**Hand-over after the customer visit: swing gripper for pick-and-place arms**

The customer supplies handling parts to machine builders, who bolt them to their own arms. He wants a pneumatic two-jaw radial gripper, complete with fingers. The jaws must swing right aside, so that the arm can come straight at a part from the side and leave the same way. He expects 1,000 a year at a middle price.

**The job**
- Hold a round steel part, 50 mm in diameter ±0.5 mm and slightly oily (friction 0.1). It weighs 1 kg and is lifted along its own axis at up to 5 m/s², on 6 bar.
- Leave 40 mm free between part and gripper body, for the edge of a chuck.
- Each jaw opens 90° from parallel. Builders also fit their own fingers, so each jaw must close with at least 2.7 N m at 6 bar when parallel.
- Open or close within 0.3 s, with the speed adjustable at the gripper. Five million cycles.

**Limits**
- 1.4 kg complete.
- 220 mm long, 110 mm wide and 45 mm thick when closed, with fittings but without hoses and leads.
- Dry, indoor, fenced cells with no chips or coolant. The grip need not survive a loss of air.

**What it must fit**
- Filtered air up to 8 bar, from a 5/2 valve through 6 mm hoses and G1/8 threads.
- The arm's plate behind: four M6 on 48 × 22 mm, with two 9 mm centring sleeves on opposite corners. Some builders bolt on a wide side instead, with two M6, 48 mm apart.
- The usual 4 mm round cylinder switch, 24 V, to report "open".

We are a machine shop for small pneumatic cylinders. Assembly is by hand with a bench press, and any tooling must pay for itself at this volume.

---

**What the grip has to deliver**

Lifting 1 kg at 5 m/s² takes 1 × (9.8 + 5) = 15 N along the part's axis, where the shape of the fingers cannot help. At a friction of 0.1 the contacts must press with 150 N in all, or 75 N a finger.

The part's radius of 25 mm and the free 40 mm put its axis at least 65 mm ahead of the body. I place it at about 71.5 mm. The pivots lie 18 mm behind the front face, so the lever along the jaw is 89.5 mm. Each jaw then needs 75 × 0.0895 = 6.7 N m. That is well above the 2.7 N m asked for other fingers, so the payload sizes the drive at 6 bar, and 8 bar sizes the strength.

**A wide swing and a hard grip from one short stroke**

A rack and two pinions is the obvious drive. To turn the jaws 92.7° in a 23 mm stroke, the pinions need a pitch radius of 14.2 mm. With 415 N on the piston, each jaw gets 207 × 0.0142 = 2.9 N m. Before friction that is just over the lower target, and it fails the payload. Reaching 6.7 N m this way takes a bore of about 46 mm, which is thicker than the whole gripper may be.

I choose a roller in a slanted slot in each jaw. The rollers sit on a yoke on the piston rod, 15 mm either side of the axis, and the pivots are 25 mm out. The slot's centre line passes 6.5 mm from the pivot. Near parallel the slot lies only 15.5° from the rod, so the roller wedges the jaw shut. The lever there is 13.95 / sin 15.5° = 52 mm. At its weakest, past mid swing, it is 8.8 mm, but the fingers carry nothing there.

The shut stop lies 2° past parallel. The part stops the jaws at 0.5°, with 1.5 mm of piston travel still in hand, so the air force stays on the part.

**Why the bore is 32 mm**

Air on the rod side closes the jaws. That side has 691 mm², which gives 415 N at 6 bar and 207 × 0.052 = 10.8 N m a jaw before friction. The drive may lose 38% and still hold the part. A 25 mm bore with a 10 mm rod gives 247 N and 6.4 N m, too little even without friction. Closing on the rod side costs 14% of the piston's area.

**Hardened where the roller presses**

At 8 bar the piston pulls with 553 N, and each roller presses its slot with 276 / sin 15.5° = 1,030 N. An 8 mm roller on 8.2 mm of contact then sees about 1,080 MPa. So the jaws are milled from 16MnCr5 and case-hardened at hub and slot, and the rollers are ground 100Cr6. Each roller turns on a hardened 5 mm pin held in both cheeks of the yoke. A pin held at one end only would bend far more.

The yoke is 42CrMo4, bought tempered, so its pin holes need no heat treatment after reaming. Each jaw turns on a 6 mm dowel across the 16 mm slot. It carries about 1,190 N and bends to 1,190 × 16 / 8 / 21.2 = 112 MPa.

**Fingers made for one part**

Each finger touches the part on two lobes, one on either side of the part's axis, so the four contacts centre it. Conical lead-ins guide the part in. Aluminium would be strong enough (160 × 42.5 / 139 = 49 MPa at the front screw at 8 bar, against a yield of about 240 MPa) and lighter, but steel parts would wear it. C45 can be hardened at the pad. Two M6 screws hold each finger and two 9 mm sleeves locate it, so a builder can change fingers without setting them again.

**One body for cylinder, pivots and mounting**

The body is a solid 64 × 40 mm extrusion in 6061, cut to 115 mm. The die forms four undercut switch grooves, which would otherwise be milled along every body. A die-cast body needs a far dearer tool for 1,000 a year.

The cylinder is bored from the rear. A 15 mm wall parts it from the jaw slot and holds the rod's bronze bush and seal. The thinnest cylinder wall under a switch groove is 3.4 mm, and 0.8 × 32 / (2 × 3.4) gives only 4 MPa at 8 bar. Hard anodising gives the slot and bore a wearing surface.

The front port sits 52 mm back, so the open finger clears its fitting by 6 mm, or 3 mm if the bumper gives fully. A small moulded guard closes the middle of the front, where the yoke comes within 3.7 mm of the face.

**Stopping the fingers**

Polyurethane bumpers on both ends of the piston stop the stroke. They stand 1.4 mm proud of its spigots. At 2 kN/mm each stores ½ × 2,000 × 1.4² = 1,960 N mm, or 2 J, before metal meets metal. Landing open at 250 mm/s and 8 bar should use about 0.9 mm of that. Throttles in the G1/8 ports brake the exhaust and set each speed.

**Bought parts, hoses and lead**

Pins, screws, seals, bush, guide band, bumpers, circlip, sleeves, throttles and switch are bought. Two half-ring magnets on the piston work the switch, which slides in its groove to be set. Hoses and lead all leave the fixed body, so none crosses a moving joint.

**Assembly and service**

The rod seal goes in from the rear and the bush is pressed in behind it. The piston follows with its rod. The yoke, already holding its rollers, enters from the front. One M5 screw fixes it while a pin spanner holds the piston from behind. Each jaw slides over its roller and gets its dowel. The dowels slip through the upper cheek and are pressed only into the lower one, which lies on the anvil, so the press cannot squeeze the slot shut. Cover, circlip, guard, fittings, fingers and switch come last.

For a new piston seal, guard, cover and yoke screw come off and the piston leaves rearward; the jaws stay in. The rod seal is harder, because it lies behind the pressed bush.

**Check against the brief**

- **Payload, 1 kg at 6 bar:** met by calculation. With an estimated 20% lost to friction, 8.6 N m remains, or 96 N a finger and 19 N of hold against 15 N. The loss is to be tested.
- **Part size, ±0.5 mm:** met. The spare 1.5° is 2.3 mm at each finger. Play and bending may take a third of it.
- **40 mm free:** met, 46 mm.
- **Opening, 90° a jaw:** met, 90.7°.
- **2.7 N m when parallel:** met, with over 10 N m before friction.
- **0.3 s a stroke:** to be tested. It needs a mean piston speed of 77 mm/s, which the throttles adjust.
- **Five million cycles:** to be tested, above all on slots and rollers.
- **Mass, 1.4 kg:** met, estimated at 1.2 kg.
- **Size, 220 × 110 × 45 mm:** met, about 198 × 98 × 40 mm.
- **Air, plate, side mounting and switch:** met, with 10 bar fittings for 6 mm hoses in G1/8, four M6 on 48 × 22 mm with two 9 mm sleeves, two M6 48 mm apart, and 4.3 mm grooves for the 4 mm switch. Side mounting uses the wide face away from the hoses and lead.
- **Price:** not costed. Unit cost and the payback of the extrusion die and the guard's mould at 1,000 a year must be worked out before release.

These weak spots remain:

- The grip is strong only near parallel. Past mid swing a jaw falls to 1.8 N m, even before friction, so builders must shape their own fingers to grip near parallel.
- There is no spring, so a loss of air releases the part.
- The throttles brake only air that is leaving. After a dump, the machine must refill softly or the fingers slam. The customer has yet to be asked for a soft-start valve.
- With the jaws open, the piston's guide band is only 11.5 mm from the middle of the rod bush, so a finger blocked there loads both hard. This load is still to be calculated; if it is too high, the bush or band must grow.
- The jaw slot is open to dirt at both sides, which suits only dry cells without chips, as in the brief.

design.py (build123d, millimetres) builds the pieces and their assembly, and ends with product, the parts list, where each made piece names the folder of its shop programs. Its other words: bodies: what moves as one, the first standing still; joins: how the copies of a body hold; joints: a tree, each at 0 in the pose drawn; flexible: thin and springy; stops: copies that meet at the end of a range; loops: pins that close a linkage; cables: drawn only; order: each copy with the way it comes from, and how far; show: about six seconds of the product at work; stands: false if it is held, hung or bolted down; mounted: what a wall, door or bench holds; part_of: the larger machine; in_place: wound, tied or threaded where it sits; carries: the load of its use; yearly: how many are made in a year; spec: the ratings, loads, sizes and flows of such a product; drives: what moves each axis; tools: tool points with their payload.

FILE: design.py
"""Pneumatic radial gripper, 32 mm bore, 2 x 90 degrees, with custom fingers, throttles and a switch."""

import math

from build123d import *


# Body: x runs from its front face to the rear, along the cylinder's axis
BODY_L, BODY_W, BODY_H, BODY_R = 115, 64, 40, 1
SLOT_W, SLOT_DEPTH = 16, 38.5
PIVOT_X, PIVOT_Y, PIVOT_D, PIVOT_MOUTH = 18, 25, 6, 0.5
GROOVE_Y, GROOVE_D, GROOVE_SINK, GROOVE_MOUTH, GROOVE_FLARE = 13, 4.3, 2.8, 3.2, 0.3  # C-slot for 4 mm round switches
LINE_Y, LINE_W, LINE_DEPTH = 7, 1.5, 0.3  # two fine lines frame the label strip
MOUNT_X, MOUNT_Y, RECESS_D, RECESS_DEPTH = 63, 24, 11, 3
MOUNT_TAP = 15  # M6 from both wide faces
REAR_Y, REAR_Z, REAR_TAP, REAR_DRILL = 24, 11, 13, 16  # four M6 in the rear face
PORT_XS, PORT_D, PORT_PITCH, PORT_CORE = (52, 100), 9.73, 0.907, 8.8  # G1/8, ISO 228
PORT_TAP, PORT_DRILL = 8, 10
DUCT_XS, DUCT_D = (54.8, 101), 2  # from the ports into the two ends of the bore
LEAD_IN = 0.3  # chamfer at the mouths of holes
DOWEL_OVER = 0.01  # an m6 dowel over its size
PIVOT_PRESS, PIN_PRESS, SLEEVE_PRESS = 0.02, 0.02, 0.04  # press seats under their sizes
PIVOT_SLIP, PIN_SLIP = 0.02, 0.01  # a pin slips through the upper cheek and is pressed only into the one on the anvil, so no fork is sprung shut
DRILL_POINT = 140
M3, M3_CORE, M3_CLEAR = 3, 2.5, 3.4
M5, M5_CORE, M5_CLEAR, M5_PITCH = 5, 4.2, 5.3, 0.8
M6, M6_CORE, M6_CLEAR, M6_MOUTH = 6, 5, 6.6, 6.6
M8, M8_CORE, M8_PITCH = 8, 6.8, 1.25

# Cylinder
BORE_D, BORE_X, STROKE = 32, 53.5, 23  # the bore is H8 and polished to Ra 0.4 over its coat
MOUTH_D, MOUTH_X, BORE_LEAD = 34, 108.5, 0.6  # seat of the cover, with a 30 degree lead-in for the seals
CLIP_X, CLIP_T, CLIP_SLOT, CLIP_GROOVE = 110.5, 1.5, 1.6, 35.7  # DIN 472 34 x 1.5
CLIP_LUG, CLIP_B, CLIP_HOLE, CLIP_GAP = 5.4, 3.3, 2.5, 6.8
BUSH_D, BUSH_L = 18, 10  # sintered bush, ISO 2795, in an H7 seat in the cylinder's floor
ROD_D, ROD_PLAY, ROD_HOLE = 12, 0.04, 12.4
ROD_NOSE = 0.5  # 30 degree lead-in that passes the seal
GLAND_W, GLAND_D = 3, 16  # open seat of the rod seal, which the bush closes
GLAND_X = BORE_X - BUSH_L - GLAND_W
ROD_SEAL_W, ROD_SEAL_LIP = 2.4, 0.4  # its bead, as moulded, stands so far into the rod
COVER_X, COVER_PLAY, COVER_DISH_D, COVER_DISH = 102.5, 0.1, 16, 3
ORING_D, ORING_CORD, ORING_ROOT, ORING_SLOT, ORING_LAND = 28, 2, 28.7, 2.7, 1.3  # ISO 3601 groove

# Piston: z runs from its front spigot to the rear
SPIGOT_D, SPIGOT_L, BARB_ROOT, BARB_SLOT = 17, 2.1, 15.8, 1.1  # a bumper snaps over each spigot
BUMPER_D, BUMPER_T, BUMPER_LIP, BUMPER_STRETCH = 26, 3.5, 1, 0.3
VENT_W, VENT_DEPTH = 1.5, 0.8  # notches that let the air in behind a landed bumper
# A bumper of about 2 kN/mm gives 0.9 mm when jaws and fingers land at 250 mm/s and 8 bar, and stores 2 J before the spigot would touch.
BUMPER_PROUD = BUMPER_T - SPIGOT_L
PISTON_D = 31.6  # only band and seal touch the bore
PISTON_L = COVER_X - BORE_X - STROKE - 2 * BUMPER_PROUD
PISTON_X = COVER_X - BUMPER_PROUD - PISTON_L  # at the shut stop
PISTON_ROOT = 24  # floor of the grooves of magnet and seal
BAND_Z, BAND_SLOT, BAND_W, BAND_T, BAND_ROOT, BAND_GAP = 3.5, 3.2, 3, 1.5, 28.9, 2  # guide band
MAGNET_Z, MAGNET_SLOT, MAGNET_W, MAGNET_D, MAGNET_PLAY = 8, 5.3, 5, 31, 0.2
SEAL_Z, SEAL_SLOT, SEAL_W, SEAL_LIP = 15, 3.5, 3.2, 0.6  # the seal's bead, as moulded, stands SEAL_LIP into the bore
PILOT_L, PISTON_TAP, PISTON_DRILL = 2.5, 17, 19
SPANNER_SPAN, SPANNER_D, SPANNER_DEPTH = 10.5, 3, 3  # two holes for a pin spanner
PISTON_GROOVES = ((BAND_Z, BAND_SLOT, BAND_ROOT), (MAGNET_Z, MAGNET_SLOT, PISTON_ROOT), (SEAL_Z, SEAL_SLOT, PISTON_ROOT))

# Drive: a yoke on the rod carries two rollers, each in a slanted slot of its jaw
PIN_X, PIN_Y = 31.2, 15  # the roller pins at the shut stop
PIN_D, PIN_L, PIN_EDGE = 5, 15.8, 0.4  # needle roller, DIN 5402-3
ROLLER_D, ROLLER_L, ROLLER_PLAY = 8, 8.8, 0.03  # it has that play on its pin and in the slot
TRACK_OFFSET = 6.5  # how far the slot's middle passes from the pivot
EYE_R, YOKE_BACK, FORK_W = 4.5, 5.5, 9
BRIDGE_X, BRIDGE_Y, BRIDGE_TAPER = 0.5, 5.5, 20  # it joins the yoke's cheeks, and narrows to the front, where the jaws' horns pass
NIB_D, NIB_L, NIB_PLAY, NIB_SOCKET = 8, 1.6, 0.02, 1.8  # the rod's pilot in the yoke
YOKE_SCREW_L, ROD_TAP, ROD_DRILL = 16, 15, 18  # ISO 4762 M5
STUD_L, RELIEF_D, RELIEF_L = 12.5, 6.2, 2.5  # M8 end of the rod
ROD_L = PISTON_X + PILOT_L - PIN_X - YOKE_BACK  # from shoulder to shoulder
RUN_PLAY = 0.04  # of the jaw's bore over the size of its pivot
OVERCLOSE = 2  # at the shut stop the jaws stand so far past parallel
GRIP_ANGLE = 0.5  # the work stops them so far past parallel, while the piston has 1.5 mm to go
REST = 0.5  # without air the piston rests so far off its stop, with the jaws 1.5 degrees past parallel


def track_angle(travel):
    """Degrees between a jaw's slot and the cylinder's axis when the piston has gone so far from its shut stop."""
    inward, ahead = PIVOT_Y - PIN_Y, PIVOT_X - PIN_X + travel
    return math.degrees(math.atan2(ahead, inward) + math.acos(TRACK_OFFSET / math.hypot(inward, ahead)))


def roller_along(travel):
    """How far along that slot the roller then lies from the pivot."""
    return math.hypot(NEAREST, PIVOT_X - PIN_X + travel)


SLANT = track_angle(0) + OVERCLOSE  # of the slot in the jaw
NEAREST = math.sqrt((PIVOT_Y - PIN_Y) ** 2 - TRACK_OFFSET**2)  # the roller along the slot, at mid stroke

# Jaw: origin on the pivot, tip toward -x, outer face toward +y
JAW_W, JAW_T, JAW_REACH = 14, SLOT_W - 0.1, 53.5
HEEL_X, HEEL_R = 9, 5
TONGUE_T, STEP_R = FORK_W - 0.3, 0.5  # the slotted part of the jaw runs between the yoke's cheeks
STEP = PIVOT_Y - PIN_Y - EYE_R - 0.4  # from the pivot to where the tongue begins
TRACK_END, TRACK_MOUTH = NEAREST - 0.4, 0.5  # middle of the slot's round end, and the radius of its lead-in
PRONG_L = 18  # the slot's outer wall, which takes the grip
HORN_R, HORN_Y, BACK_R, NECK_X, NECK_R = 20.3, 17.7, 8, 10.5, 6  # its inner wall, which opens the jaw
GREASE_X, GREASE_D = 13, 2
GREASE_SLANT, GREASE_DEPTH = 55, 14  # it leads to the unloaded side of the pivot
SCREW_XS = (25, 47)  # from the pivot
SLEEVE_D, SLEEVE_BORE, SLEEVE_L, SLEEVE_SEAT = 9, 6.4, 4, 2.2  # centring sleeves
SLEEVE_SLIP = SLEEVE_D + 0.05  # their seats in jaw and finger, which part by hand

# Finger: origin at the rear end of its seat
FINGER_X, FINGER_L, FINGER_W = 18, 81, 12.5
PAD_L, PAD_ROOT = 25, 0.5
NOTCH_X, NOTCH_D, NOTCH_H = 69, 3, 2.5
WORK_D, WORK_X = 50, 71.5  # the round part that the pads are shaped for, and its axis from the rear end
WORK_H = JAW_W / 2 + (PIVOT_Y - (FINGER_X + WORK_X) * math.sin(math.radians(GRIP_ANGLE))) / math.cos(math.radians(GRIP_ANGLE))  # and off the seat
# Each lobe touches that part: its crest from the rear end, its height, its radius.
LOBES = [(x, WORK_H + r - math.sqrt((WORK_D / 2 + r) ** 2 - (x - WORK_X) ** 2), r) for x, r in ((60, 9), (77.5, 10))]
CONE_R, CONE_DEPTH = 29.5, 6  # 45 degree lead-ins about the axis of the work
CONE_END = 77  # on one face the lead-in runs out at this angle, and the front lobe keeps its full height
SCREW_L, SINK_D, SINK_DEPTH = 18, 11, 6.4  # counterbore for ISO 4762 M6

# Front guard
GUARD_W, GUARD_H, GUARD_R, GUARD_T = 24, 22, 4.5, 1.2  # its recess, whose ledges carry it above and below the slot
GUARD_PLAY, GUARD_DRAFT = 0.2, 1
EAR_W, EAR_T, EAR_Z, BOSS_D = 10, 2.5, 13, 8.4
GUARD_SCREW_L, GUARD_HEAD, GUARD_TAP, GUARD_DRILL = 8, 6.72, 9.5, 11  # ISO 10642 M3

# Banjo throttles: z runs out of the port
WASHER_D, WASHER_T, NIPPLE_L = 14, 1.5, 6
BANJO_D, BANJO_L, BANJO_GAP, CAP_L, AIRWAY_D = 16, 15.5, 1, 3.5, 4
LEG_Z, LEG_D, LEG_L, COLLAR_L, COLLAR_GAP = 10.5, 11.5, 20, 1.5, 1.2
SWIVELS = (3, 2)  # degrees that the legs lean to the rear
TUBE_D, TUBE_BORE, TUBE_SEAT, TUBE_LS = 6, 4, 8.5, (25, 28)

# Switch, its lead and the labels
SWITCH_X, SWITCH_L, SWITCH_D, SWITCH_RIB, SWITCH_TOP = 58, 30, 4, 2.9, 2.4
GRUB_X, GRUB_D, GRUB_L = 5, 2.5, 4
LEAD_D, LEAD_END = 2.4, 17.5
MARKER_AT, MARKER_YAW, MARKER_PITCH, MARKER_ROLL = (113, -10.5, 47), 12, 15, 20
MARKER_L, MARKER_W, MARKER_T, MARKER_SHIFT, MARKER_OFF = 26, 7, 3, 1.5, 5.8
SADDLE_D, SADDLE_L, WING_W, WING_T, WINDOW_XS, WINDOW_L = 5.4, 17, 5, 1.2, (-4, 5), 4
TIE_W, TIE_T, TIE_HEAD = 2.5, 1, (5, 4.7, 3.6)
TAG_X, TAG_Y, TAG_L, TAG_W, TAG_T = 87, -18.2, 18, 6, 0.15

SIDES = (1, -1)
UP = (Align.CENTER, Align.CENTER, Align.MIN)
DOWN = (Align.CENTER, Align.CENTER, Align.MAX)
MOUNTS = [(MOUNT_X, side * MOUNT_Y) for side in SIDES]
PIVOTS = [(PIVOT_X, side * PIVOT_Y) for side in SIDES]
REAR_HOLES = [(a * REAR_Y, b * REAR_Z) for a in SIDES for b in SIDES]
REAR_SLEEVES = [(side * REAR_Y, side * REAR_Z) for side in SIDES]


def point_length(d):
    return d / 2 / math.tan(math.radians(DRILL_POINT / 2))


def turned(points, arc=360):
    """A solid of revolution about z through (radius, z) points."""
    with BuildPart(mode=Mode.PRIVATE) as solid:
        with BuildSketch(Plane.XZ):
            Polygon(*points, align=None)
        revolve(axis=Axis.Z, revolution_arc=arc)
    return solid.part


def hole(*steps, mouth=0.0, point=False):
    """The room of a stepped hole, down from z = 0: (diameter, depth) of each step, a chamfered mouth, a drill's point."""
    first = steps[0][0] / 2
    points, top = [(0, 0), (first + mouth, 0)], mouth
    for d, depth in steps:
        points += [(d / 2, -top)] * bool(top) + [(d / 2, -depth)]
        top = depth
    return turned(points + [(0, -top - point * point_length(steps[-1][0]))])


def both_faces(thickness):
    """The upper and the lower face of a piece that lies about z = 0, each looking outward."""
    return [Plane((0, 0, side * thickness / 2), (1, 0, 0), (0, 0, side)) for side in SIDES]


def body_section():
    """The extruded section, with the body's width across and its thickness up."""
    with BuildSketch(mode=Mode.PRIVATE) as section:
        RectangleRounded(BODY_W, BODY_H, BODY_R)
        with PolarLocations(0, 2):  # the underside is like the top
            with Locations(*[(side * GROOVE_Y, BODY_H / 2) for side in SIDES]):
                with Locations((0, -GROOVE_SINK)):
                    Circle(GROOVE_D / 2, mode=Mode.SUBTRACT)
                Rectangle(GROOVE_MOUTH, 2 * GROOVE_SINK, mode=Mode.SUBTRACT)
                Trapezoid(GROOVE_MOUTH + 2 * GROOVE_FLARE, GROOVE_FLARE, 45, rotation=180, align=(Align.CENTER, Align.MIN), mode=Mode.SUBTRACT)
            with Locations(*[(side * LINE_Y, BODY_H / 2) for side in SIDES]):
                Trapezoid(LINE_W, LINE_DEPTH, 60, rotation=180, align=(Align.CENTER, Align.MIN), mode=Mode.SUBTRACT)
    return section.sketch


def make_body():
    section = body_section()
    front, rear = Plane((0, 0, 0), (0, -1, 0), (-1, 0, 0)), Plane.YZ.offset(BODY_L)
    port_side = Plane((0, BODY_W / 2, 0), (1, 0, 0), (0, 1, 0))
    lead_l = BORE_LEAD / math.tan(math.radians(30))
    cylinder = turned([
        (0, 0), (MOUTH_D / 2 + LEAD_IN, 0), (MOUTH_D / 2, -LEAD_IN), (MOUTH_D / 2, MOUTH_X - BODY_L), (BORE_D / 2 + BORE_LEAD, MOUTH_X - BODY_L),
        (BORE_D / 2, MOUTH_X - lead_l - BODY_L), (BORE_D / 2, BORE_X - BODY_L), (0, BORE_X - BODY_L)])
    bush_seat = hole((BUSH_D, BUSH_L), mouth=LEAD_IN)
    gland = hole((GLAND_D, GLAND_W), (ROD_HOLE, BORE_X - BUSH_L - SLOT_DEPTH), mouth=LEAD_IN)
    mount = hole((RECESS_D, RECESS_DEPTH), (M6_CORE, BODY_H / 2), mouth=LEAD_IN)
    mount_thread = hole((M6, MOUNT_TAP - RECESS_DEPTH), mouth=(M6_MOUTH - M6) / 2)
    pivots = [hole((PIVOT_D + fit, BODY_H / 2), mouth=PIVOT_MOUTH) for fit in (PIVOT_SLIP, -PIVOT_PRESS)]
    rear_thread = hole((M6, REAR_TAP), (M6_CORE, REAR_DRILL), mouth=LEAD_IN, point=True)
    sleeve_seat = hole((SLEEVE_D - SLEEVE_PRESS, SLEEVE_SEAT), mouth=LEAD_IN)
    port = hole((PORT_D, PORT_TAP), (PORT_CORE, PORT_DRILL), mouth=LEAD_IN)
    guard_thread = hole((M3, GUARD_TAP), (M3_CORE, GUARD_DRILL), point=True)
    with BuildPart() as body:
        extrude(Plane.YZ * section, amount=BODY_L, dir=(1, 0, 0))
        Box(2 * SLOT_DEPTH, BODY_W, SLOT_W, mode=Mode.SUBTRACT)
        chamfer(body.edges().group_by(Axis.X)[0].filter_by(Axis.Y).filter_by_position(Axis.Z, -SLOT_W / 2 - 1, SLOT_W / 2 + 1), LEAD_IN)
        with Locations(rear):
            add(cylinder, mode=Mode.SUBTRACT)
            with Locations(*REAR_HOLES):
                add(rear_thread, mode=Mode.SUBTRACT)
            with Locations(*REAR_SLEEVES):
                add(sleeve_seat, mode=Mode.SUBTRACT)
        with Locations(Plane.YZ.offset(CLIP_X)):
            Cylinder(CLIP_GROOVE / 2, CLIP_SLOT, align=UP, mode=Mode.SUBTRACT)
        with Locations(Plane.YZ.offset(BORE_X)):
            add(bush_seat, mode=Mode.SUBTRACT)
            with Locations((0, 0, -BUSH_L)):
                add(gland, mode=Mode.SUBTRACT)
        with BuildSketch(Plane.YZ):  # the guard and its ears lie flush
            RectangleRounded(GUARD_W, GUARD_H, GUARD_R)
        extrude(amount=GUARD_T, mode=Mode.SUBTRACT)
        with BuildSketch(Plane.YZ):
            SlotCenterToCenter(2 * EAR_Z, EAR_W, rotation=90)
        extrude(amount=EAR_T, mode=Mode.SUBTRACT)
        with Locations(front):
            with Locations(*[(0, side * EAR_Z) for side in SIDES]):
                add(guard_thread, mode=Mode.SUBTRACT)
        for face, pivot in zip(both_faces(BODY_H), pivots):
            with Locations(face):
                with Locations(*PIVOTS):
                    add(pivot, mode=Mode.SUBTRACT)
                with Locations(*MOUNTS):
                    add(mount, mode=Mode.SUBTRACT)
                    with Locations((0, 0, -RECESS_DEPTH)):
                        add(mount_thread, mode=Mode.SUBTRACT)
        with Locations(port_side):
            with Locations(*[(x, 0) for x in PORT_XS]):
                add(port, mode=Mode.SUBTRACT)
            with Locations(*[(x, 0) for x in DUCT_XS]):
                Cylinder(DUCT_D / 2, (BODY_W - BORE_D) / 2 + DUCT_D, align=DOWN, mode=Mode.SUBTRACT)
    return body.part


def on_track(along, off=TRACK_OFFSET):
    """A point of the jaw: so far along its slot toward the mouth, and so far from the pivot."""
    return Vector(along, -off).rotate(Axis.Z, -SLANT)


TRACK_WALLS = (TRACK_OFFSET - ROLLER_D / 2, TRACK_OFFSET + ROLLER_D / 2)
TRACK_TIPS = (on_track(PRONG_L, TRACK_WALLS[0]), on_track(math.sqrt(HORN_R**2 - TRACK_WALLS[1] ** 2), TRACK_WALLS[1]))
INWARD = on_track(NEAREST).normalized()  # from the pivot to the roller at mid stroke, square to the step


def jaw_outline():
    """The jaw seen along its pivot, before the slot is cut."""
    half = JAW_W / 2
    heel, prong = Vector(HEEL_X, half - HEEL_R), on_track(PRONG_L, 0)
    tangent = heel + (prong - heel).normalized().rotate(Axis.Z, math.degrees(math.acos(HEEL_R / (prong - heel).length))) * HEEL_R
    crown, back, neck = Vector(math.sqrt(HORN_R**2 - HORN_Y**2), -HORN_Y), Vector(HORN_Y - half - NECK_X, -HORN_Y), Vector(-NECK_X, -half)
    with BuildSketch(mode=Mode.PRIVATE) as outline:
        with BuildLine():
            Polyline(crown, back, neck, (-JAW_REACH, -half), (-JAW_REACH, half), (HEEL_X, half))
            RadiusArc((HEEL_X, half), tangent, HEEL_R)
            Polyline(tangent, prong, *TRACK_TIPS)
            RadiusArc(TRACK_TIPS[1], crown, HORN_R)
        make_face()
        fillet(outline.vertices().sort_by_distance(back)[0], BACK_R)
        fillet(outline.vertices().sort_by_distance(neck)[0], NECK_R)
    return outline.sketch


def slotted_outline():
    blank = jaw_outline()
    with BuildSketch(mode=Mode.PRIVATE) as outline:
        add(blank)
        with Locations(on_track(TRACK_END + PRONG_L / 2)):
            SlotCenterToCenter(PRONG_L, ROLLER_D, rotation=-SLANT, mode=Mode.SUBTRACT)
        fillet([outline.vertices().sort_by_distance(tip)[0] for tip in TRACK_TIPS], TRACK_MOUTH)
    return outline.sketch


def make_jaw():
    outline = slotted_outline()
    outer = Plane((0, JAW_W / 2, 0), (1, 0, 0), (0, 1, 0))
    seat = hole((SLEEVE_SLIP, SLEEVE_SEAT), (M6, JAW_W), mouth=LEAD_IN)
    pivot = hole((PIVOT_D + RUN_PLAY, JAW_T / 2), mouth=LEAD_IN)
    with BuildPart() as jaw:
        extrude(outline, amount=JAW_T / 2, both=True)
        with BuildSketch(Plane(INWARD * STEP, x_dir=INWARD, z_dir=INWARD.rotate(Axis.Z, -90))):  # room for the yoke's cheeks
            with Locations(*[(HORN_R / 2, side * (TONGUE_T + JAW_T) / 2) for side in SIDES]):
                RectangleRounded(HORN_R, JAW_T, STEP_R)
        extrude(amount=HORN_R, both=True, mode=Mode.SUBTRACT)
        flanks = jaw.faces().sort_by(Axis.Z)
        chamfer(flanks[0].edges() + flanks[-1].edges(), LEAD_IN)
        with Locations(*both_faces(JAW_T)):
            add(pivot, mode=Mode.SUBTRACT)
        with Locations(outer):
            with Locations(*[(-x, 0) for x in SCREW_XS]):
                add(seat, mode=Mode.SUBTRACT)
            with Locations(Pos(-GREASE_X, 0) * Rot(0, -GREASE_SLANT, 0)):
                Cylinder(GREASE_D / 2, 2 * GREASE_DEPTH, mode=Mode.SUBTRACT)
    return jaw.part


def finger_outline():
    """The shank with the two lobes of its pad."""
    with BuildSketch(mode=Mode.PRIVATE) as outline:
        for x, high, r in LOBES:
            with Locations((-x, r - high)):
                Circle(r)
        with Locations((-FINGER_L, 0)):
            Rectangle(PAD_L, FINGER_W, align=(Align.MIN, Align.MAX), mode=Mode.INTERSECT)
        Rectangle(FINGER_L, FINGER_W, align=(Align.MAX, Align.MIN))
    return outline.sketch


def make_finger():
    outline = finger_outline()
    top = JAW_T / 2
    cone = [(0, top), (CONE_R, top), (CONE_R - CONE_DEPTH, top - CONE_DEPTH), (0, top - CONE_DEPTH)]
    both_lobes, rear_lobe = turned(cone, 180), turned([(r, -z) for r, z in cone], CONE_END)
    run_out = turned([(0, -top), (CONE_DEPTH, -top), (0, CONE_DEPTH - top)])
    sink = hole((SINK_D, SINK_DEPTH), (M6_CLEAR, FINGER_W), mouth=LEAD_IN)
    seat = hole((SLEEVE_SLIP, SLEEVE_SEAT), mouth=LEAD_IN)
    screws = [(FINGER_X - x, 0) for x in SCREW_XS]
    with BuildPart() as finger:
        extrude(outline, amount=top, both=True)
        fillet(finger.edges().filter_by(Axis.Z).sort_by_distance((PAD_L - FINGER_L, 0, 0))[0], PAD_ROOT)
        with BuildSketch():
            with Locations((-NOTCH_X, -NOTCH_H - NOTCH_D)):
                SlotCenterToCenter(2 * NOTCH_D, NOTCH_D, rotation=90)
        extrude(amount=top, both=True, mode=Mode.SUBTRACT)
        with Locations((-WORK_X, -WORK_H)):
            add([both_lobes, rear_lobe], mode=Mode.SUBTRACT)
            with PolarLocations(CONE_R - CONE_DEPTH, 1, CONE_END):
                add(run_out, rotation=(0, 0, 180), mode=Mode.SUBTRACT)
        with Locations(Plane((0, FINGER_W, 0), (1, 0, 0), (0, 1, 0))):
            with Locations(*screws):
                add(sink, mode=Mode.SUBTRACT)
        with Locations(Plane.XZ):
            with Locations(*screws):
                add(seat, mode=Mode.SUBTRACT)
    return finger.part


def rod_profile():
    """The rod's outside, as (radius, z) from its front shoulder: the pilot, the shank between its two noses, and the stud."""
    r, nib, end = (ROD_D - ROD_PLAY) / 2, (NIB_D - NIB_PLAY) / 2, ROD_L + STUD_L
    nose_l = ROD_NOSE / math.tan(math.radians(30))
    return [(nib - LEAD_IN, -NIB_L), (nib, LEAD_IN - NIB_L), (nib, 0), (r - ROD_NOSE, 0), (r, nose_l),
            (r, ROD_L - nose_l), (r - ROD_NOSE, ROD_L), (RELIEF_D / 2, ROD_L), (RELIEF_D / 2, ROD_L + RELIEF_L),
            (M8 / 2, ROD_L + RELIEF_L), (M8 / 2, end - 1), (M8 / 2 - 1, end)]


def make_piston_rod():
    thread = hole((M5, ROD_TAP), (M5_CORE, ROD_DRILL), mouth=LEAD_IN, point=True)
    with BuildPart() as rod:
        with BuildSketch(Plane.XZ):
            Polygon((0, -NIB_L), *rod_profile(), (0, ROD_L + STUD_L), align=None)
        revolve(axis=Axis.Z)
        with Locations(Plane.YX.offset(NIB_L)):
            add(thread, mode=Mode.SUBTRACT)
    return rod.part


def yoke_outline():
    """Origin between the roller pins; the rod lies toward +x."""
    with BuildSketch(mode=Mode.PRIVATE) as outline:
        with Locations(((YOKE_BACK - EYE_R) / 2, 0)):
            RectangleRounded(YOKE_BACK + EYE_R, 2 * (PIN_Y + EYE_R), EYE_R)
    return outline.sketch


def bridge_outline():
    with BuildSketch(mode=Mode.PRIVATE) as outline:
        with Locations(((BRIDGE_X + YOKE_BACK) / 2, 0)):
            Trapezoid(2 * BRIDGE_Y, YOKE_BACK - BRIDGE_X, 90 - BRIDGE_TAPER, rotation=90)
    return outline.sketch


def make_yoke():
    outline, bridge = yoke_outline(), bridge_outline()
    eyes = [hole((PIN_D + fit, PIN_L / 2), mouth=LEAD_IN) for fit in (PIN_SLIP, -PIN_PRESS)]
    socket = hole((NIB_D, NIB_SOCKET), (M5_CLEAR, YOKE_BACK - BRIDGE_X), mouth=LEAD_IN)
    with BuildPart() as yoke:
        extrude(outline, amount=PIN_L / 2, both=True)
        extrude(outline - bridge, amount=FORK_W / 2, both=True, mode=Mode.SUBTRACT)  # the fork takes rollers, tongues and the screw's head
        for face, eye in zip(both_faces(PIN_L), eyes):
            with Locations(face):
                with Locations(*[(0, side * PIN_Y) for side in SIDES]):
                    add(eye, mode=Mode.SUBTRACT)
        with Locations(Plane.YZ.offset(YOKE_BACK)):
            add(socket, mode=Mode.SUBTRACT)
    return yoke.part


def make_roller():
    with BuildPart() as roller:
        Cylinder((ROLLER_D - ROLLER_PLAY) / 2, ROLLER_L)
        Hole((PIN_D + ROLLER_PLAY) / 2)
        chamfer(roller.edges().filter_by(GeomType.CIRCLE), LEAD_IN)
    return roller.part


def spigot_profile():
    """One end of the piston, as (radius, depth from that end): the barb, the groove behind it, and the face."""
    r, barb, root = PISTON_D / 2, SPIGOT_D / 2, BARB_ROOT / 2
    return [(barb - LEAD_IN, 0), (barb, LEAD_IN), (barb, SPIGOT_L - BARB_SLOT), (root, SPIGOT_L - BARB_SLOT), (root, SPIGOT_L),
            (r - LEAD_IN, SPIGOT_L), (r, SPIGOT_L + LEAD_IN)]


def piston_profile():
    """The piston's outside, as (radius, z) from the front."""
    r, end = PISTON_D / 2, spigot_profile()
    grooves = [point for z, w, root in PISTON_GROOVES for point in ((r, z), (root / 2, z), (root / 2, z + w), (r, z + w))]
    return [*end, *grooves, *[(r, PISTON_L - depth) for r, depth in reversed(end)]]


def make_piston():
    socket = hole((ROD_D, PILOT_L), (M8, PISTON_TAP), (M8_CORE, PISTON_DRILL), mouth=LEAD_IN, point=True)  # blind, so that no air passes the thread
    with BuildPart() as piston:
        with BuildSketch(Plane.XZ):
            Polygon((0, 0), *piston_profile(), (0, PISTON_L), align=None)
        revolve(axis=Axis.Z)
        with Locations(Plane.YX):
            add(socket, mode=Mode.SUBTRACT)
        with Locations(*[(side * SPANNER_SPAN / 2, 0, PISTON_L) for side in SIDES]):
            Hole(SPANNER_D / 2, SPANNER_DEPTH)
    return piston.part


COVER_L = CLIP_X - COVER_X


def cover_profile():
    """The cover's outside, as (radius, z) from its inner face."""
    r, flange, step = (BORE_D - COVER_PLAY) / 2, (MOUTH_D - COVER_PLAY) / 2, MOUTH_X - COVER_X + COVER_PLAY
    return [(r - LEAD_IN, 0), (r, LEAD_IN), (r, ORING_LAND), (ORING_ROOT / 2, ORING_LAND), (ORING_ROOT / 2, ORING_LAND + ORING_SLOT),
            (r, ORING_LAND + ORING_SLOT), (r, step), (flange, step), (flange, COVER_L)]


def make_rear_cover():
    with BuildPart() as cover:
        with BuildSketch(Plane.XZ):
            Polygon((0, 0), *cover_profile(), (0, COVER_L), align=None)
        revolve(axis=Axis.Z)
        with Locations((0, 0, COVER_L)):
            Hole(COVER_DISH_D / 2, COVER_DISH)  # to grip it by
    return cover.part


def make_front_guard():
    """Its face is z = 0, and it reaches into the body along +z."""
    with BuildPart() as guard:
        with BuildSketch():
            RectangleRounded(GUARD_W - 2 * GUARD_PLAY, GUARD_H - 2 * GUARD_PLAY, GUARD_R - GUARD_PLAY)
        extrude(amount=GUARD_T, taper=GUARD_DRAFT)
        with BuildSketch():
            SlotCenterToCenter(2 * EAR_Z, EAR_W - 2 * GUARD_PLAY, rotation=90)
        extrude(amount=GUARD_T, taper=GUARD_DRAFT)
        with Locations(*[(0, side * EAR_Z, GUARD_T) for side in SIDES]):  # the wall follows the screws' heads down to the body
            Cone(BOSS_D / 2, BOSS_D / 2 - (EAR_T - GUARD_T), EAR_T - GUARD_T, align=UP)
        with Locations(Plane.YX):
            with Locations(*[(side * EAR_Z, 0) for side in SIDES]):
                CounterSinkHole(M3_CLEAR / 2, GUARD_HEAD / 2, counter_sink_angle=90)
    return guard.part


# Bought parts


def ring(outer, inner, length, edge=0.0):
    with BuildPart() as part:
        Cylinder(outer / 2, length, align=UP)
        if edge:
            chamfer(part.edges().filter_by(GeomType.CIRCLE), edge)
        Hole(inner / 2)
    return part.part


def dowel(d, length):
    """ISO 8734, m6; the end with the lead stands on z = 0."""
    lead, d = 0.2 * d, d + DOWEL_OVER
    with BuildPart() as pin:
        with Locations((0, 0, lead)):
            Cylinder(d / 2, length - lead, align=UP)
        fillet(pin.edges().sort_by(Axis.Z)[-1], 0.08 * d)
        Cone(d / 2 - lead * math.tan(math.radians(15)), d / 2, lead, align=UP)
    return pin.part


def compact_seal(root, lip, width):
    """A double-acting pneumatic seal as moulded: a foot at radius root, a waist, and a round bead out to radius lip."""
    depth = lip - root
    bead = min(abs(depth) / 2, width * 0.7)
    with BuildPart() as seal:
        with BuildSketch(Plane.XZ):
            with Locations((root + depth * 0.2, 0)):
                RectangleRounded(abs(depth) * 0.4, width, 0.3)
            with Locations((root + depth / 2, 0)):
                Rectangle(abs(depth) / 2, width * 0.35)
            with Locations((lip - math.copysign(bead / 2, depth), 0)):
                RectangleRounded(bead, width * 0.75, bead * 0.45)
        revolve(axis=Axis.Z)
    return seal.part


def hex_socket(across, depth):
    with BuildPart(mode=Mode.PRIVATE) as socket:
        with BuildSketch():
            RegularPolygon(across / 2, 6, major_radius=False)
        extrude(amount=-depth)
    return socket.part


def make_pivot_pin():
    return dowel(PIVOT_D, BODY_H)


def make_roller_pin():
    with BuildPart() as pin:
        Cylinder(PIN_D / 2, PIN_L)
        fillet(pin.edges().filter_by(GeomType.CIRCLE), PIN_EDGE)
    return pin.part


def make_rod_bush():
    return ring(BUSH_D, ROD_D, BUSH_L, LEAD_IN)  # as it sits: it is sold oversize (s7), and the press closes its bore to H7


def make_rod_seal():
    return compact_seal(GLAND_D / 2, ROD_D / 2 - ROD_SEAL_LIP, ROD_SEAL_W)


def make_piston_seal():
    return compact_seal(PISTON_ROOT / 2, BORE_D / 2 + SEAL_LIP, SEAL_W)


def make_magnet():
    """Half of the ring, on the side of +x."""
    with BuildPart() as magnet:
        Cylinder(MAGNET_D / 2, MAGNET_W)
        Hole((PISTON_ROOT + MAGNET_PLAY) / 2)
        split(bisect_by=Plane.YZ.offset(MAGNET_PLAY))
    return magnet.part


def make_guide_band():
    """A cut length of strip, laid round its groove."""
    with BuildPart() as band:
        Cylinder(BAND_ROOT / 2 + BAND_T, BAND_W)
        Hole(BAND_ROOT / 2)
        Box(BORE_D, BAND_GAP, BAND_W, align=(Align.MIN, Align.CENTER, Align.CENTER), mode=Mode.SUBTRACT)
    return band.part


def make_bumper():
    """It stands on the piston's face, z = 0, with its lip behind the barb."""
    with BuildPart() as bumper:
        Cylinder(BUMPER_D / 2, BUMPER_T, align=UP)
        chamfer(bumper.edges().filter_by(GeomType.CIRCLE), LEAD_IN)
        with Locations((0, 0, BUMPER_T)):
            CounterBoreHole((BARB_ROOT - BUMPER_STRETCH) / 2, SPIGOT_D / 2 + LEAD_IN, BUMPER_T - BUMPER_LIP)
            with PolarLocations(0, 2, angular_range=180):
                Box(BUMPER_D, VENT_W, VENT_DEPTH, align=DOWN, mode=Mode.SUBTRACT)
    return bumper.part


def make_cover_o_ring():
    with BuildPart() as o_ring:
        Torus((ORING_D + ORING_CORD) / 2, ORING_CORD / 2)
    return o_ring.part


def make_circlip():
    outer = CLIP_GROOVE / 2
    reach, across = outer - CLIP_LUG + CLIP_HOLE, CLIP_GAP / 2 + CLIP_HOLE
    turn = math.asin(across / reach)
    with BuildPart() as clip:
        with BuildSketch() as flat:
            Circle(outer + CLIP_B)
            with Locations((0, -0.2 * CLIP_B)):
                Circle(outer - 0.8 * CLIP_B, mode=Mode.SUBTRACT)  # it thins toward its lugs
            with Locations(Rot(0, 0, math.degrees(turn))):
                with Locations((-CLIP_GAP / 4, -outer)):
                    Rectangle(2 * CLIP_HOLE + CLIP_GAP / 2, 2 * CLIP_LUG)
            mirror(about=Plane.YZ)
            Circle(outer, mode=Mode.INTERSECT)
            Rectangle(CLIP_GAP, 2 * outer, align=(Align.CENTER, Align.MAX), mode=Mode.SUBTRACT)
            fillet(flat.vertices(), 0.2 * CLIP_B)
            with Locations(*[(side * across, -reach * math.cos(turn)) for side in SIDES]):
                Circle(CLIP_HOLE / 2, mode=Mode.SUBTRACT)
        extrude(amount=CLIP_T)
    return clip.part


def make_centring_sleeve():
    return ring(SLEEVE_D, SLEEVE_BORE, SLEEVE_L, LEAD_IN)


def cap_screw(d, length, head, key, key_depth):
    """ISO 4762."""
    socket = hex_socket(key, key_depth)
    with BuildPart() as screw:
        Cylinder(head / 2, d, align=UP)
        Cylinder(d / 2, length, align=DOWN)
        rims = screw.edges().filter_by(GeomType.CIRCLE).sort_by(Axis.Z)
        chamfer([rims[0], rims[-1]], 0.5)
        with Locations((0, 0, d)):
            add(socket, mode=Mode.SUBTRACT)
    return screw.part


def make_finger_screw():
    return cap_screw(M6, SCREW_L, 10, 5, 3.3)


def make_yoke_screw():
    return cap_screw(M5, YOKE_SCREW_L, 8.5, 4, 2.7)


def make_guard_screw():
    """ISO 10642 M3; the top of its head is z = 0."""
    socket = hex_socket(2, 1.1)
    with BuildPart() as screw:
        Cone(M3 / 2, GUARD_HEAD / 2, (GUARD_HEAD - M3) / 2, align=DOWN)
        Cylinder(M3 / 2, GUARD_SCREW_L, align=DOWN)
        add(socket, mode=Mode.SUBTRACT)
    return screw.part


def make_fitting_seal():
    return ring(WASHER_D, PORT_D + 0.2, WASHER_T)


def make_throttle_stud():
    """The hollow bolt of the banjo; z = 0 is the port's face."""
    cap_z = WASHER_T + BANJO_L + BANJO_GAP
    socket = hex_socket(8, 1.5)  # with the slotted head of the needle in its floor
    with BuildPart() as stud:
        with Locations((0, 0, cap_z)):
            Cylinder(BANJO_D / 2, CAP_L, align=UP)
            chamfer(stud.edges().sort_by(Axis.Z)[-1], 0.6)
            Cylinder(WASHER_D / 2 - 1, BANJO_GAP, align=DOWN)
            Cylinder(PORT_D / 2, cap_z + NIPPLE_L, align=DOWN)
        with Locations((0, 0, cap_z + CAP_L)):
            add(socket, mode=Mode.SUBTRACT)
            Box(5, 0.8, 2.5, align=DOWN, mode=Mode.SUBTRACT)
        with Locations((0, 0, LEG_Z + AIRWAY_D / 2)):
            Cylinder(AIRWAY_D / 2, cap_z + NIPPLE_L, align=DOWN, mode=Mode.SUBTRACT)
        with Locations(Plane.YZ.shift_origin((0, 0, LEG_Z))):
            Cylinder(AIRWAY_D / 2 - 0.5, PORT_D, align=UP, mode=Mode.SUBTRACT)
    return stud.part


def make_throttle_body():
    """The swivel ring of the banjo; its push-in leg and release collar point along +x."""
    r, neck, shoulder = LEG_D / 2, TUBE_D / 2 + 1.2, LEG_L - COLLAR_L - COLLAR_GAP
    leg = turned([(0, 0), (r, 0), (r, shoulder), (neck, shoulder), (neck, LEG_L - COLLAR_L), (r, LEG_L - COLLAR_L), (r, LEG_L - LEAD_IN), (r - LEAD_IN, LEG_L), (0, LEG_L)])
    socket = hole((TUBE_D, LEG_L - TUBE_SEAT), (AIRWAY_D, LEG_L), mouth=1)
    with BuildPart() as banjo:
        with Locations((0, 0, WASHER_T)):
            Cylinder(BANJO_D / 2, BANJO_L, align=UP)
        chamfer(banjo.edges().filter_by(GeomType.CIRCLE), 0.5)
        with Locations(Plane.YZ.shift_origin((0, 0, LEG_Z))):
            add(leg)
            with Locations((0, 0, LEG_L)):
                add(socket, mode=Mode.SUBTRACT)
        Hole(PORT_D / 2)
    return banjo.part


def make_blue_tube():
    return ring(TUBE_D, TUBE_BORE, TUBE_LS[0])


def make_black_tube():
    return ring(TUBE_D, TUBE_BORE, TUBE_LS[1])


# Its set screw lifts the switch against the lips of the groove.
SWITCH_LIFT = (math.sqrt(GROOVE_D**2 - GROOVE_MOUTH**2) - math.sqrt(SWITCH_D**2 - GROOVE_MOUTH**2)) / 2


def make_switch():
    """Along +x from its nose."""
    with BuildPart() as switch:
        with BuildSketch(Plane.YZ):
            Circle(SWITCH_D / 2)
            Rectangle(SWITCH_RIB, SWITCH_TOP, align=(Align.CENTER, Align.MIN))
        extrude(amount=SWITCH_L)
        with Locations((GRUB_X, 0)):
            Hole(GRUB_D / 2)
    return switch.part


def make_switch_screw():
    """ISO 4026 M2.5; its top is z = 0."""
    socket = hex_socket(1.3, 1.2)
    with BuildPart() as screw:
        Cylinder(GRUB_D / 2, GRUB_L, align=DOWN)
        chamfer(screw.edges().sort_by(Axis.Z)[0], 0.5)
        add(socket, mode=Mode.SUBTRACT)
    return screw.part


def make_cable_marker():
    """A winged saddle on the lead, along x, and a sleeve for a label beside it."""
    with BuildPart() as marker:
        with Locations((MARKER_SHIFT, MARKER_OFF)):
            Box(MARKER_L, MARKER_T, MARKER_W)
            fillet(marker.edges().filter_by(Axis.X), 0.8)
            Box(MARKER_L, MARKER_T - 2, MARKER_W - 2, mode=Mode.SUBTRACT)
        with Locations((MARKER_SHIFT, 0)):
            Box(SADDLE_L, MARKER_OFF - MARKER_T / 2, SADDLE_D - 1, align=(Align.CENTER, Align.MIN, Align.CENTER))
            with Locations((0, -WING_W / 2, -WING_T)):
                Box(SADDLE_L, WING_W, WING_T)
        Box(TIE_W + 1, SADDLE_D + 3 * TIE_T, MARKER_W, mode=Mode.SUBTRACT)  # the tie passes here
        with Locations((0, -WING_W)):
            Box(TIE_HEAD[1] + 1, WING_W, MARKER_W, mode=Mode.SUBTRACT)
        with Locations(Plane.YZ.offset(MARKER_SHIFT)):
            Cylinder(SADDLE_D / 2, SADDLE_L)
            Cylinder(LEAD_D / 2, SADDLE_L, mode=Mode.SUBTRACT)
        with Locations(*[(x, -LEAD_D / 2) for x in WINDOW_XS]):  # the lead shows here
            Box(WINDOW_L, 2 * LEAD_D, SADDLE_D, align=UP, mode=Mode.SUBTRACT)
    return marker.part


def make_cable_tie():
    """Drawn closed about x, with its head toward -y and its tail cut off."""
    along, wide, high = TIE_HEAD
    with BuildPart() as tie:
        with Locations((0, -SADDLE_D / 2 - TIE_T / 2 - high / 2)):
            Box(wide, high, along)
            fillet(tie.edges(), 0.7)
            Box(TIE_W + 0.6, high, 2 * TIE_T, mode=Mode.SUBTRACT)
            Box(TIE_W, high, TIE_T)
        with BuildSketch(Plane.YZ):
            Circle(SADDLE_D / 2 + TIE_T)
            Circle(SADDLE_D / 2, mode=Mode.SUBTRACT)
        extrude(amount=TIE_W / 2, both=True)
    return tie.part


def make_tag():
    with BuildPart() as tag:
        with BuildSketch():
            RectangleRounded(TAG_L, TAG_W, 1)
        extrude(amount=TAG_T)
    return tag.part


# Places
AXIS_Z = BODY_H / 2
CENTRE = Pos(0, 0, AXIS_Z)
HALVES = (CENTRE, CENTRE * Rot(180, 0, 0))  # jaw A on the side of the ports, jaw B turned over
JAWS = [half * Pos(PIVOT_X, PIVOT_Y) * Rot(0, 0, SLANT - track_angle(REST)) for half in HALVES]
YOKE_AT, PISTON_AT = PIN_X - REST, PISTON_X - REST
PINS = [half * Pos(YOKE_AT, PIN_Y) * Rot(0, 0, -track_angle(REST)) for half in HALVES]
SHUT, OPEN = -REST, STROKE - REST
SEATS = [jaw * Pos(-x, JAW_W / 2) * Rot(-90, 0, 0) for jaw in JAWS for x in SCREW_XS]
PORTS = [Plane((x, BODY_W / 2, AXIS_Z), (0, 0, 1), (0, 1, 0)).location * Rot(0, 0, swivel) for x, swivel in zip(PORT_XS, SWIVELS)]
TUBES = [port * Pos(TUBE_SEAT, 0, LEG_Z) * Rot(0, 90, 0) for port in PORTS]
GROOVE_Z = BODY_H - GROOVE_SINK
SWITCH = Pos(SWITCH_X, -GROOVE_Y, GROOVE_Z + SWITCH_LIFT)
MARKER = Pos(MARKER_AT) * Rot(0, 0, MARKER_YAW) * Rot(0, -MARKER_PITCH, 0) * Rot(MARKER_ROLL, 0, 0)


def on_axis(x, y=0, z=0):
    """Stands a round piece along the cylinder, with its z toward the rear."""
    return Plane.YZ.location * Pos(y, AXIS_Z + z, x)


def spot(place, *point):
    return list((place * Pos(*point)).position)


def way(place, *direction):
    return list((place * Pos(*direction)).position - place.position)

if __name__ == "__main__":
    jaw, finger, sleeve, bumper = make_jaw(), make_finger(), make_centring_sleeve(), make_bumper()
    finger_screw, guard_screw, pivot_pin = make_finger_screw(), make_guard_screw(), make_pivot_pin()
    roller, roller_pin, magnet = make_roller(), make_roller_pin(), make_magnet()
    stud, banjo, washer = make_throttle_stud(), make_throttle_body(), make_fitting_seal()
    assembly = Compound(children=[
        CENTRE * make_body(),  # Body-1
        on_axis(BORE_X - BUSH_L) * make_rod_bush(),  # Rod bush-1
        on_axis(GLAND_X + GLAND_W / 2) * make_rod_seal(),  # Rod seal-1
        on_axis(YOKE_AT + YOKE_BACK) * make_piston_rod(),  # Piston rod-1
        CENTRE * Pos(YOKE_AT, 0) * make_yoke(),  # Yoke-1
        on_axis(YOKE_AT + BRIDGE_X) * Rot(180, 0, 0) * make_yoke_screw(),  # Yoke screw-1
        *[place * roller_pin for place in PINS],  # Roller pin
        *[place * roller for place in PINS],  # Roller
        on_axis(PISTON_AT) * make_piston(),  # Piston-1
        on_axis(PISTON_AT + BAND_Z + BAND_SLOT / 2) * Rot(0, 0, 90) * make_guide_band(),  # Guide band-1
        *[on_axis(PISTON_AT + MAGNET_Z + MAGNET_SLOT / 2) * Rot(0, 0, turn) * magnet for turn in (0, 180)],  # Magnet
        on_axis(PISTON_AT + SEAL_Z + SEAL_SLOT / 2) * make_piston_seal(),  # Piston seal-1
        *[on_axis(PISTON_AT + z) * Rot(turn, 0, 0) * bumper for z, turn in ((SPIGOT_L, 180), (PISTON_L - SPIGOT_L, 0))],  # Bumper
        on_axis(COVER_X) * make_rear_cover(),  # Rear cover-1
        on_axis(COVER_X + ORING_LAND + ORING_SLOT / 2) * make_cover_o_ring(),  # Cover O-ring-1
        on_axis(CLIP_X) * make_circlip(),  # Circlip-1
        *[place * jaw for place in JAWS],  # Jaw
        *[Pos(x, y) * pivot_pin for x, y in PIVOTS],  # Pivot pin
        *[place * Pos(-FINGER_X, JAW_W / 2) * finger for place in JAWS],  # Finger
        *[place * Pos(0, 0, -SLEEVE_SEAT) * sleeve for place in SEATS],  # Centring sleeve
        *[on_axis(BODY_L - SLEEVE_SEAT, y, z) * sleeve for y, z in REAR_SLEEVES],  # Centring sleeve
        *[place * Pos(0, 0, FINGER_W - SINK_DEPTH) * finger_screw for place in SEATS],  # Finger screw
        on_axis(0) * make_front_guard(),  # Front guard-1
        *[on_axis(0, 0, side * EAR_Z) * Rot(180, 0, 0) * guard_screw for side in SIDES],  # Guard screw
        *[place * washer for place in PORTS],  # Fitting seal
        *[place * stud for place in PORTS],  # Throttle stud
        *[place * banjo for place in PORTS],  # Throttle body
        TUBES[0] * make_blue_tube(),  # Blue tube-1
        TUBES[1] * make_black_tube(),  # Black tube-1
        SWITCH * make_switch(),  # Switch-1
        Pos(SWITCH_X + GRUB_X, -GROOVE_Y, GROOVE_Z - math.sqrt((GROOVE_D / 2) ** 2 - (GRUB_D / 2 - 0.5) ** 2) + GRUB_L) * make_switch_screw(),  # Switch screw-1
        MARKER * make_cable_marker(),  # Cable marker-1
        MARKER * make_cable_tie(),  # Cable tie-1
        Pos(TAG_X, TAG_Y, BODY_H) * make_tag(),  # Tag-1
    ])

THROTTLE = "banjo throttle valve G1/8, 6 mm push-in, exhaust control, 10 bar"
LEAD_WAY = way(MARKER, 1, 0, 0)


def copies(name, *numbers):
    return [f"{name}-{n}" for n in numbers]


product = {
    "name": "Pneumatic radial gripper, size 32, with fingers",
    "yearly": 1000,
    "part_of": "pick-and-place robot",
    "stands": False,
    "mounted": ["Body-1"],
    "pieces": {
        "Body": {"folder": "body", "material": "aluminium 6061-T6", "finish": "#968c73 anodised aluminium"},
        "Jaw": {"folder": "jaw", "material": "case-hardening steel 16MnCr5", "finish": "#33333f blackened steel"},
        "Finger": {"folder": "finger", "material": "steel C45", "finish": "#726d6b steel"},
        "Piston rod": {"folder": "piston_rod", "material": "stainless steel 303", "finish": "stainless steel",
                       "threads": [{"male": True, "d": M8, "pitch": M8_PITCH, "from": [0, 0, ROD_L + RELIEF_L], "to": [0, 0, ROD_L + STUD_L]},
                                   {"male": False, "d": M5, "pitch": M5_PITCH, "from": [0, 0, -NIB_L], "to": [0, 0, ROD_TAP - NIB_L]}]},
        "Yoke": {"folder": "yoke", "material": "alloy steel 42CrMo4", "finish": "blackened steel"},
        "Roller": {"folder": "roller", "material": "bearing steel 100Cr6", "finish": "ground steel"},
        "Piston": {"folder": "piston", "material": "aluminium 6061-T6", "finish": "aluminium",
                   "threads": [{"male": False, "d": M8, "pitch": M8_PITCH, "from": [0, 0, PILOT_L], "to": [0, 0, PISTON_TAP]}]},
        "Rear cover": {"folder": "rear_cover", "material": "aluminium 6061-T6", "finish": "anodised aluminium"},
        "Front guard": {"folder": "front_guard", "material": "PA6-GF30", "finish": "black plastic"},
        "Pivot pin": {"bought": "hardened dowel pin 6 m6 x 40, steel, ISO 8734", "material": "hardened steel, 60 HRC", "finish": "ground steel", "grams": 8.9},
        "Roller pin": {"bought": "needle roller 5 x 15.8, G2, DIN 5402-3", "material": "hardened steel, 60 HRC", "finish": "ground steel", "grams": 2.4},
        "Yoke screw": {"bought": f"ISO4762 M5x{YOKE_SCREW_L}"},
        "Rod bush": {"bought": "sintered bronze bush 12 x 18 x 10", "material": "sintered bronze SINT-A50, oil-soaked", "finish": "bronze, brass-coloured", "grams": 9.3},
        "Rod seal": {"bought": "pneumatic rod seal 12 x 16 x 2.4, NBR, 12 bar", "material": "rubber NBR", "finish": "black rubber", "grams": 0.2},
        "Piston seal": {"bought": "pneumatic piston seal 32 x 24 x 3.2, double-acting, NBR, 12 bar", "material": "rubber NBR", "finish": "black rubber", "grams": 1.2},
        "Guide band": {"bought": "guide strip 3 x 1.5, carbon-filled PTFE, cut to length", "material": "PTFE", "finish": "black plastic", "grams": 0.9, "flexible": True},
        "Magnet": {"bought": "half-ring magnet 31 x 24.2 x 5, bonded ferrite, magnetised along", "material": "bonded ferrite", "finish": "#3b3029 plastic", "grams": 2.6},
        "Bumper": {"bought": "snap-on cylinder bumper ring 26 x 15.5 x 3.5, polyurethane, 90 Shore A", "material": "TPU", "finish": "#d9b44a rubber", "grams": 1.2},
        "Cover O-ring": {"bought": "ORING 28x2", "material": "rubber NBR"},
        "Circlip": {"bought": "bore circlip DIN 472 34 x 1.5, groove 35.7 x 1.6", "material": "spring steel", "finish": "blackened spring steel", "grams": 3.1, "flexible": True},
        "Centring sleeve": {"bought": "centring sleeve 9 h6 x 6.4 x 4, hardened and ground", "material": "hardened steel", "finish": "ground steel", "grams": 0.9},
        "Finger screw": {"bought": f"ISO4762 M6x{SCREW_L}", "finish": "#77746a steel"},
        "Guard screw": {"bought": f"ISO10642 M3x{GUARD_SCREW_L}"},
        "Fitting seal": {"bought": "sealing ring for G1/8, polyamide", "material": "PA6", "finish": "white plastic", "grams": 0.1},
        "Throttle stud": {"bought": THROTTLE, "material": "brass", "finish": "#b5b09c nickel", "grams": 15,
                          "threads": [{"male": True, "d": PORT_D, "pitch": PORT_PITCH, "from": [0, 0, 0], "to": [0, 0, -NIPPLE_L]}]},
        "Throttle body": {"bought": THROTTLE, "material": "zinc", "finish": "#b5b09c nickel", "grams": 14},
        "Blue tube": {"bought": "air tube 6 x 4, polyurethane, blue, 10 bar", "material": "TPU", "finish": "#1560a8 plastic", "grams": 0.5},
        "Black tube": {"bought": "air tube 6 x 4, polyurethane, black, 10 bar", "material": "TPU", "finish": "black plastic", "grams": 0.5},
        "Switch": {"bought": "magnetic cylinder sensor for 4 mm C-slot, PNP, 24 V 100 mA, with three-core lead", "material": "PA6", "finish": "black plastic", "grams": 2,
                   "threads": [{"male": False, "d": GRUB_D, "pitch": 0.45, "from": [GRUB_X, 0, SWITCH_TOP], "to": [GRUB_X, 0, -SWITCH_D / 2]}]},
        "Switch screw": {"bought": f"ISO4026 M{GRUB_D}x{GRUB_L}"},
        "Cable marker": {"bought": "cable marker carrier 26 x 7", "material": "PVC", "finish": "#cfc27f plastic", "grams": 1},
        "Cable tie": {"bought": "cable tie 2.5 x 100, nylon, 80 N", "material": "pa66", "finish": "#c4b996 plastic", "grams": 0.1, "flexible": True},
        "Tag": {"bought": "self-adhesive label 18 x 6, polyester", "material": "PET", "finish": "white plastic", "grams": 0.02},
    },
    "bodies": {
        "housing": ["Body-1"],  # the throttle bodies swivel on their studs, but count as fixed
        "piston": ["Piston rod-1", "Piston-1", "Guide band-1", *copies("Magnet", 1, 2), "Piston seal-1", *copies("Bumper", 1, 2),
                   "Yoke-1", "Yoke screw-1", *copies("Roller pin", 1, 2)],
        "jaw A": ["Jaw-1", "Finger-1", *copies("Finger screw", 1, 2), *copies("Centring sleeve", 1, 2)],
        "jaw B": ["Jaw-2", "Finger-2", *copies("Finger screw", 3, 4), *copies("Centring sleeve", 3, 4)],
        "link A": ["Roller-1"],
        "link B": ["Roller-2"],
    },
    "joins": [
        ["Rod bush-1", "Body-1", "press"],
        *[[f"Pivot pin-{n}", "Body-1", "press"] for n in (1, 2)],
        *[[f"Roller pin-{n}", "Yoke-1", "press"] for n in (1, 2)],
        # The next four are screwed, and their glue is threadlocker in the thread
        ["Piston-1", "Piston rod-1", "glue"],
        ["Yoke screw-1", "Piston rod-1", "glue"],
        *[[f"Finger screw-{n}", f"Jaw-{(n + 1) // 2}", "glue"] for n in (1, 2, 3, 4)],
        *[[f"Guard screw-{n}", "Body-1", "glue"] for n in (1, 2)],
        *[[f"Magnet-{n}", "Piston-1", "glue"] for n in (1, 2)],
        *[[f"Bumper-{n}", "Piston-1", "snap"] for n in (1, 2)],
        *[[f"Centring sleeve-{n}", "Body-1", "press"] for n in (5, 6)],
        # The claws of a push-in collet hold each tube, and let go when its collar is pressed
        ["Blue tube-1", "Throttle body-1", "press"],
        ["Black tube-1", "Throttle body-2", "press"],
        ["Cable tie-1", "Cable marker-1", "tie"],
        ["Tag-1", "Body-1", "glue"],
    ],
    "joints": [
        {"name": "stroke", "type": "slide", "on": "housing", "moves": "piston", "at": [PISTON_AT, 0, AXIS_Z], "axis": [-1, 0, 0], "range": [SHUT, OPEN]},
        *[{"name": f"swing {n}", "type": "hinge", "on": "housing", "moves": f"jaw {n}", "at": spot(place, 0, 0, 0), "axis": way(place, 0, 0, -1),
           "range": [track_angle(travel) - track_angle(REST) for travel in (0, STROKE)]} for n, place in zip("AB", JAWS)],
        # Each roller rolls along its slot; its travel is listed, and its spin is not
        *[{"name": f"slide {n}", "type": "slide", "on": f"jaw {n}", "moves": f"link {n}", "at": spot(place, 0, 0, 0), "axis": way(place, -1, 0, 0),
           "range": [roller_along(REST) - along for along in (roller_along(0), NEAREST)]} for n, place in zip("AB", PINS)],
    ],
    "loops": [{"between": [f"link {n}", "piston"], "at": spot(place, 0, 0, 0), "axis": [0, 0, 1]} for n, place in zip("AB", PINS)],
    "stops": [
        {"joint": "stroke", "at": SHUT, "between": ["Bumper-2", "Rear cover-1"]},
        {"joint": "stroke", "at": OPEN, "between": ["Bumper-1", "Body-1"]},
    ],
    # The closing side of the piston has 691 mm2: 415 N at 6 bar, 553 N at 8 bar.
    "drives": [{"joint": "stroke", "by": ["Body-1", "Piston-1"], "rated": 415, "peak": 553, "speed": 250, "brake": False}],
    "carries": [{"on": copies("Finger", 1, 2), "newtons": 10}],
    # The payload holds for 6 bar and up: 8.6 N m a jaw presses the four lobes with 200 N in all, which carries 20 N at a friction of 0.1.
    "tools": [{"on": "Finger-1", "at": spot(JAWS[0], -FINGER_X - WORK_X, JAW_W / 2 - WORK_H, 0), "payload_kg": 1}],
    # Air: 2 to 8 bar from the machine's 5/2 valve; the black tube opens, the blue tube closes; the machine's dump valve is the stop, and refills softly.
    # 24 V DC, 0.1 A, from the machine's controller to the switch by its lead: brown +24 V, blue 0 V, black to the input "jaws open".
    # The switch senses 7.5 mm behind its nose, where the magnet stands at the end of the opening stroke; it slides in its groove to be set.
    "cables": [{"d": LEAD_D, "finish": "black rubber", "through": [
        ["housing", spot(SWITCH, SWITCH_L, 0, 0), [1, 0, 0]],
        ["housing", spot(MARKER, MARKER_SHIFT - SADDLE_L / 2, 0, 0), LEAD_WAY],
        ["housing", spot(MARKER, LEAD_END, 0, 0), LEAD_WAY]]}],
    "order": [
        {"put": ["Body-1"]},
        {"put": ["Rod seal-1"], "from": [1, 0, 0], "travel": 80},
        {"put": ["Rod bush-1"], "from": [1, 0, 0], "travel": 80},
        {"group": "piston", "steps": [
            {"put": ["Piston-1"]},
            {"put": ["Piston rod-1"], "from": [-1, 0, 0], "travel": 20},  # a collet turns it in, and a pin spanner holds the piston
            *[{"put": [f"Magnet-{n}"], "from": [0, side, 0], "travel": 20} for n, side in enumerate(SIDES, 1)],
            {"put": ["Piston seal-1"], "from": [1, 0, 0], "travel": 15},
            {"put": ["Bumper-1"], "from": [-1, 0, 0], "travel": 50},
            {"put": ["Bumper-2"], "from": [1, 0, 0], "travel": 10},
            {"put": ["Guide band-1"], "in_place": "wound"}]},
        {"put": ["@piston"], "from": [1, 0, 0], "travel": 85},
        {"group": "yoke", "steps": [
            {"put": ["Yoke-1"]},
            *[step for n, side in enumerate(SIDES, 1) for step in (
                {"put": [f"Roller-{n}"], "from": [0, side, 0], "travel": 15},
                {"put": [f"Roller pin-{n}"], "from": [0, 0, 1], "travel": 20})]]},
        {"put": ["@yoke"], "from": [-1, 0, 0], "travel": 45},
        {"put": ["Yoke screw-1"], "from": [-1, 0, 0], "travel": 55},  # the pin spanner holds against it from the rear
        # A pointed pilot from the anvil lines up each jaw; its pin pushes the pilot back, and stops on the anvil, flush with both faces.
        *[step for n, place in enumerate(PINS, 1) for step in (
            {"put": [f"Jaw-{n}"], "from": way(place, -1, 0, 0), "travel": 45},
            {"put": [f"Pivot pin-{n}"], "from": [0, 0, 1], "travel": 45})],
        {"group": "cover", "steps": [{"put": ["Rear cover-1"]}, {"put": ["Cover O-ring-1"], "from": [-1, 0, 0], "travel": 10}]},
        {"put": ["@cover"], "from": [1, 0, 0], "travel": 20},
        {"put": ["Circlip-1"], "from": [1, 0, 0], "travel": 10},
        {"put": ["Front guard-1"], "from": [-1, 0, 0], "travel": 45},
        {"put": copies("Guard screw", 1, 2), "from": [-1, 0, 0], "travel": 15},
        {"put": copies("Fitting seal", 1, 2), "from": [0, 1, 0], "travel": 10},
        *[{"put": [f"Throttle stud-{n}", f"Throttle body-{n}"], "from": [0, 1, 0], "travel": 15} for n in (1, 2)],
        *[{"put": [name], "from": way(place, 0, 0, 1), "travel": 20} for name, place in zip(("Blue tube-1", "Black tube-1"), TUBES)],
        *[step for n, place in enumerate(JAWS, 1) for step in (
            {"put": copies("Centring sleeve", 2 * n - 1, 2 * n), "from": way(place, 0, 1, 0), "travel": 10},
            {"put": [f"Finger-{n}"], "from": way(place, 0, 1, 0), "travel": 20},
            {"put": copies("Finger screw", 2 * n - 1, 2 * n), "from": way(place, 0, 1, 0), "travel": 30})],
        {"put": copies("Centring sleeve", 5, 6), "from": [1, 0, 0], "travel": 10},
        {"put": ["Switch-1"], "from": [1, 0, 0], "travel": 60},
        {"put": ["Switch screw-1"], "from": [0, 0, 1], "travel": 10},
        {"put": ["Tag-1"], "from": [0, 0, 1], "travel": 10},
        {"put": ["Cable marker-1"], "from": LEAD_WAY, "travel": 35},
        {"put": ["Cable tie-1"], "in_place": "tied"},
    ],
    "show": [
        {"move": {"stroke": OPEN}, "seconds": 1.6},
        {"move": {"stroke": SHUT}, "seconds": 1.6},
        {"move": {"stroke": OPEN}, "seconds": 1.2},
        {"move": {"stroke": 0}, "seconds": 1.6},
    ],
    "spec": {
        "grams": 1200,
        "volts": 24,
        "mates": [["Body-1", "G1/8"], ["Body-1", "M6"]],
        # At 6 bar each jaw must grip with 2.7 N m. On the work it gives 8.6; past mid swing, where nothing is gripped, 1.7
        "work": [{"drive": "stroke", "by": "fluid", "out": f"swing {n}", "travel": 90, "newtons": 2700, "rated": 415} for n in "AB"],
        "loads": [
            {"in": "Body-1", "bar": 8},
            *[{"on": f"Jaw-{n}", "newtons": 210, "way": [0, 0, -1], "at": spot(place, -sum(SCREW_XS) / 2, 0, 0)} for n, place in enumerate(JAWS, 1)],
            # the grip at 8 bar, after friction, and what each roller then puts on its pin
            *[{"on": f"Finger-{n}", "newtons": 130, "way": way(place, 0, 1, 0), "at": spot(place, -FINGER_X - WORK_X, 0, 0)} for n, place in enumerate(JAWS, 1)],
            *[{"on": f"Roller pin-{n}", "newtons": 850, "way": way(place, 0, -1, 0), "at": spot(place, 0, 0, 0)} for n, place in enumerate(PINS, 1)],
        ],
        "flows": [{"of": "air", "bar": 6, "in": spot(tube, 0, 0, length - 1), "out": [x, BORE_D / 2 - 2, AXIS_Z], "bore": DUCT_D}
                  for tube, length, x in zip(TUBES, TUBE_LS, DUCT_XS)],
    },
}
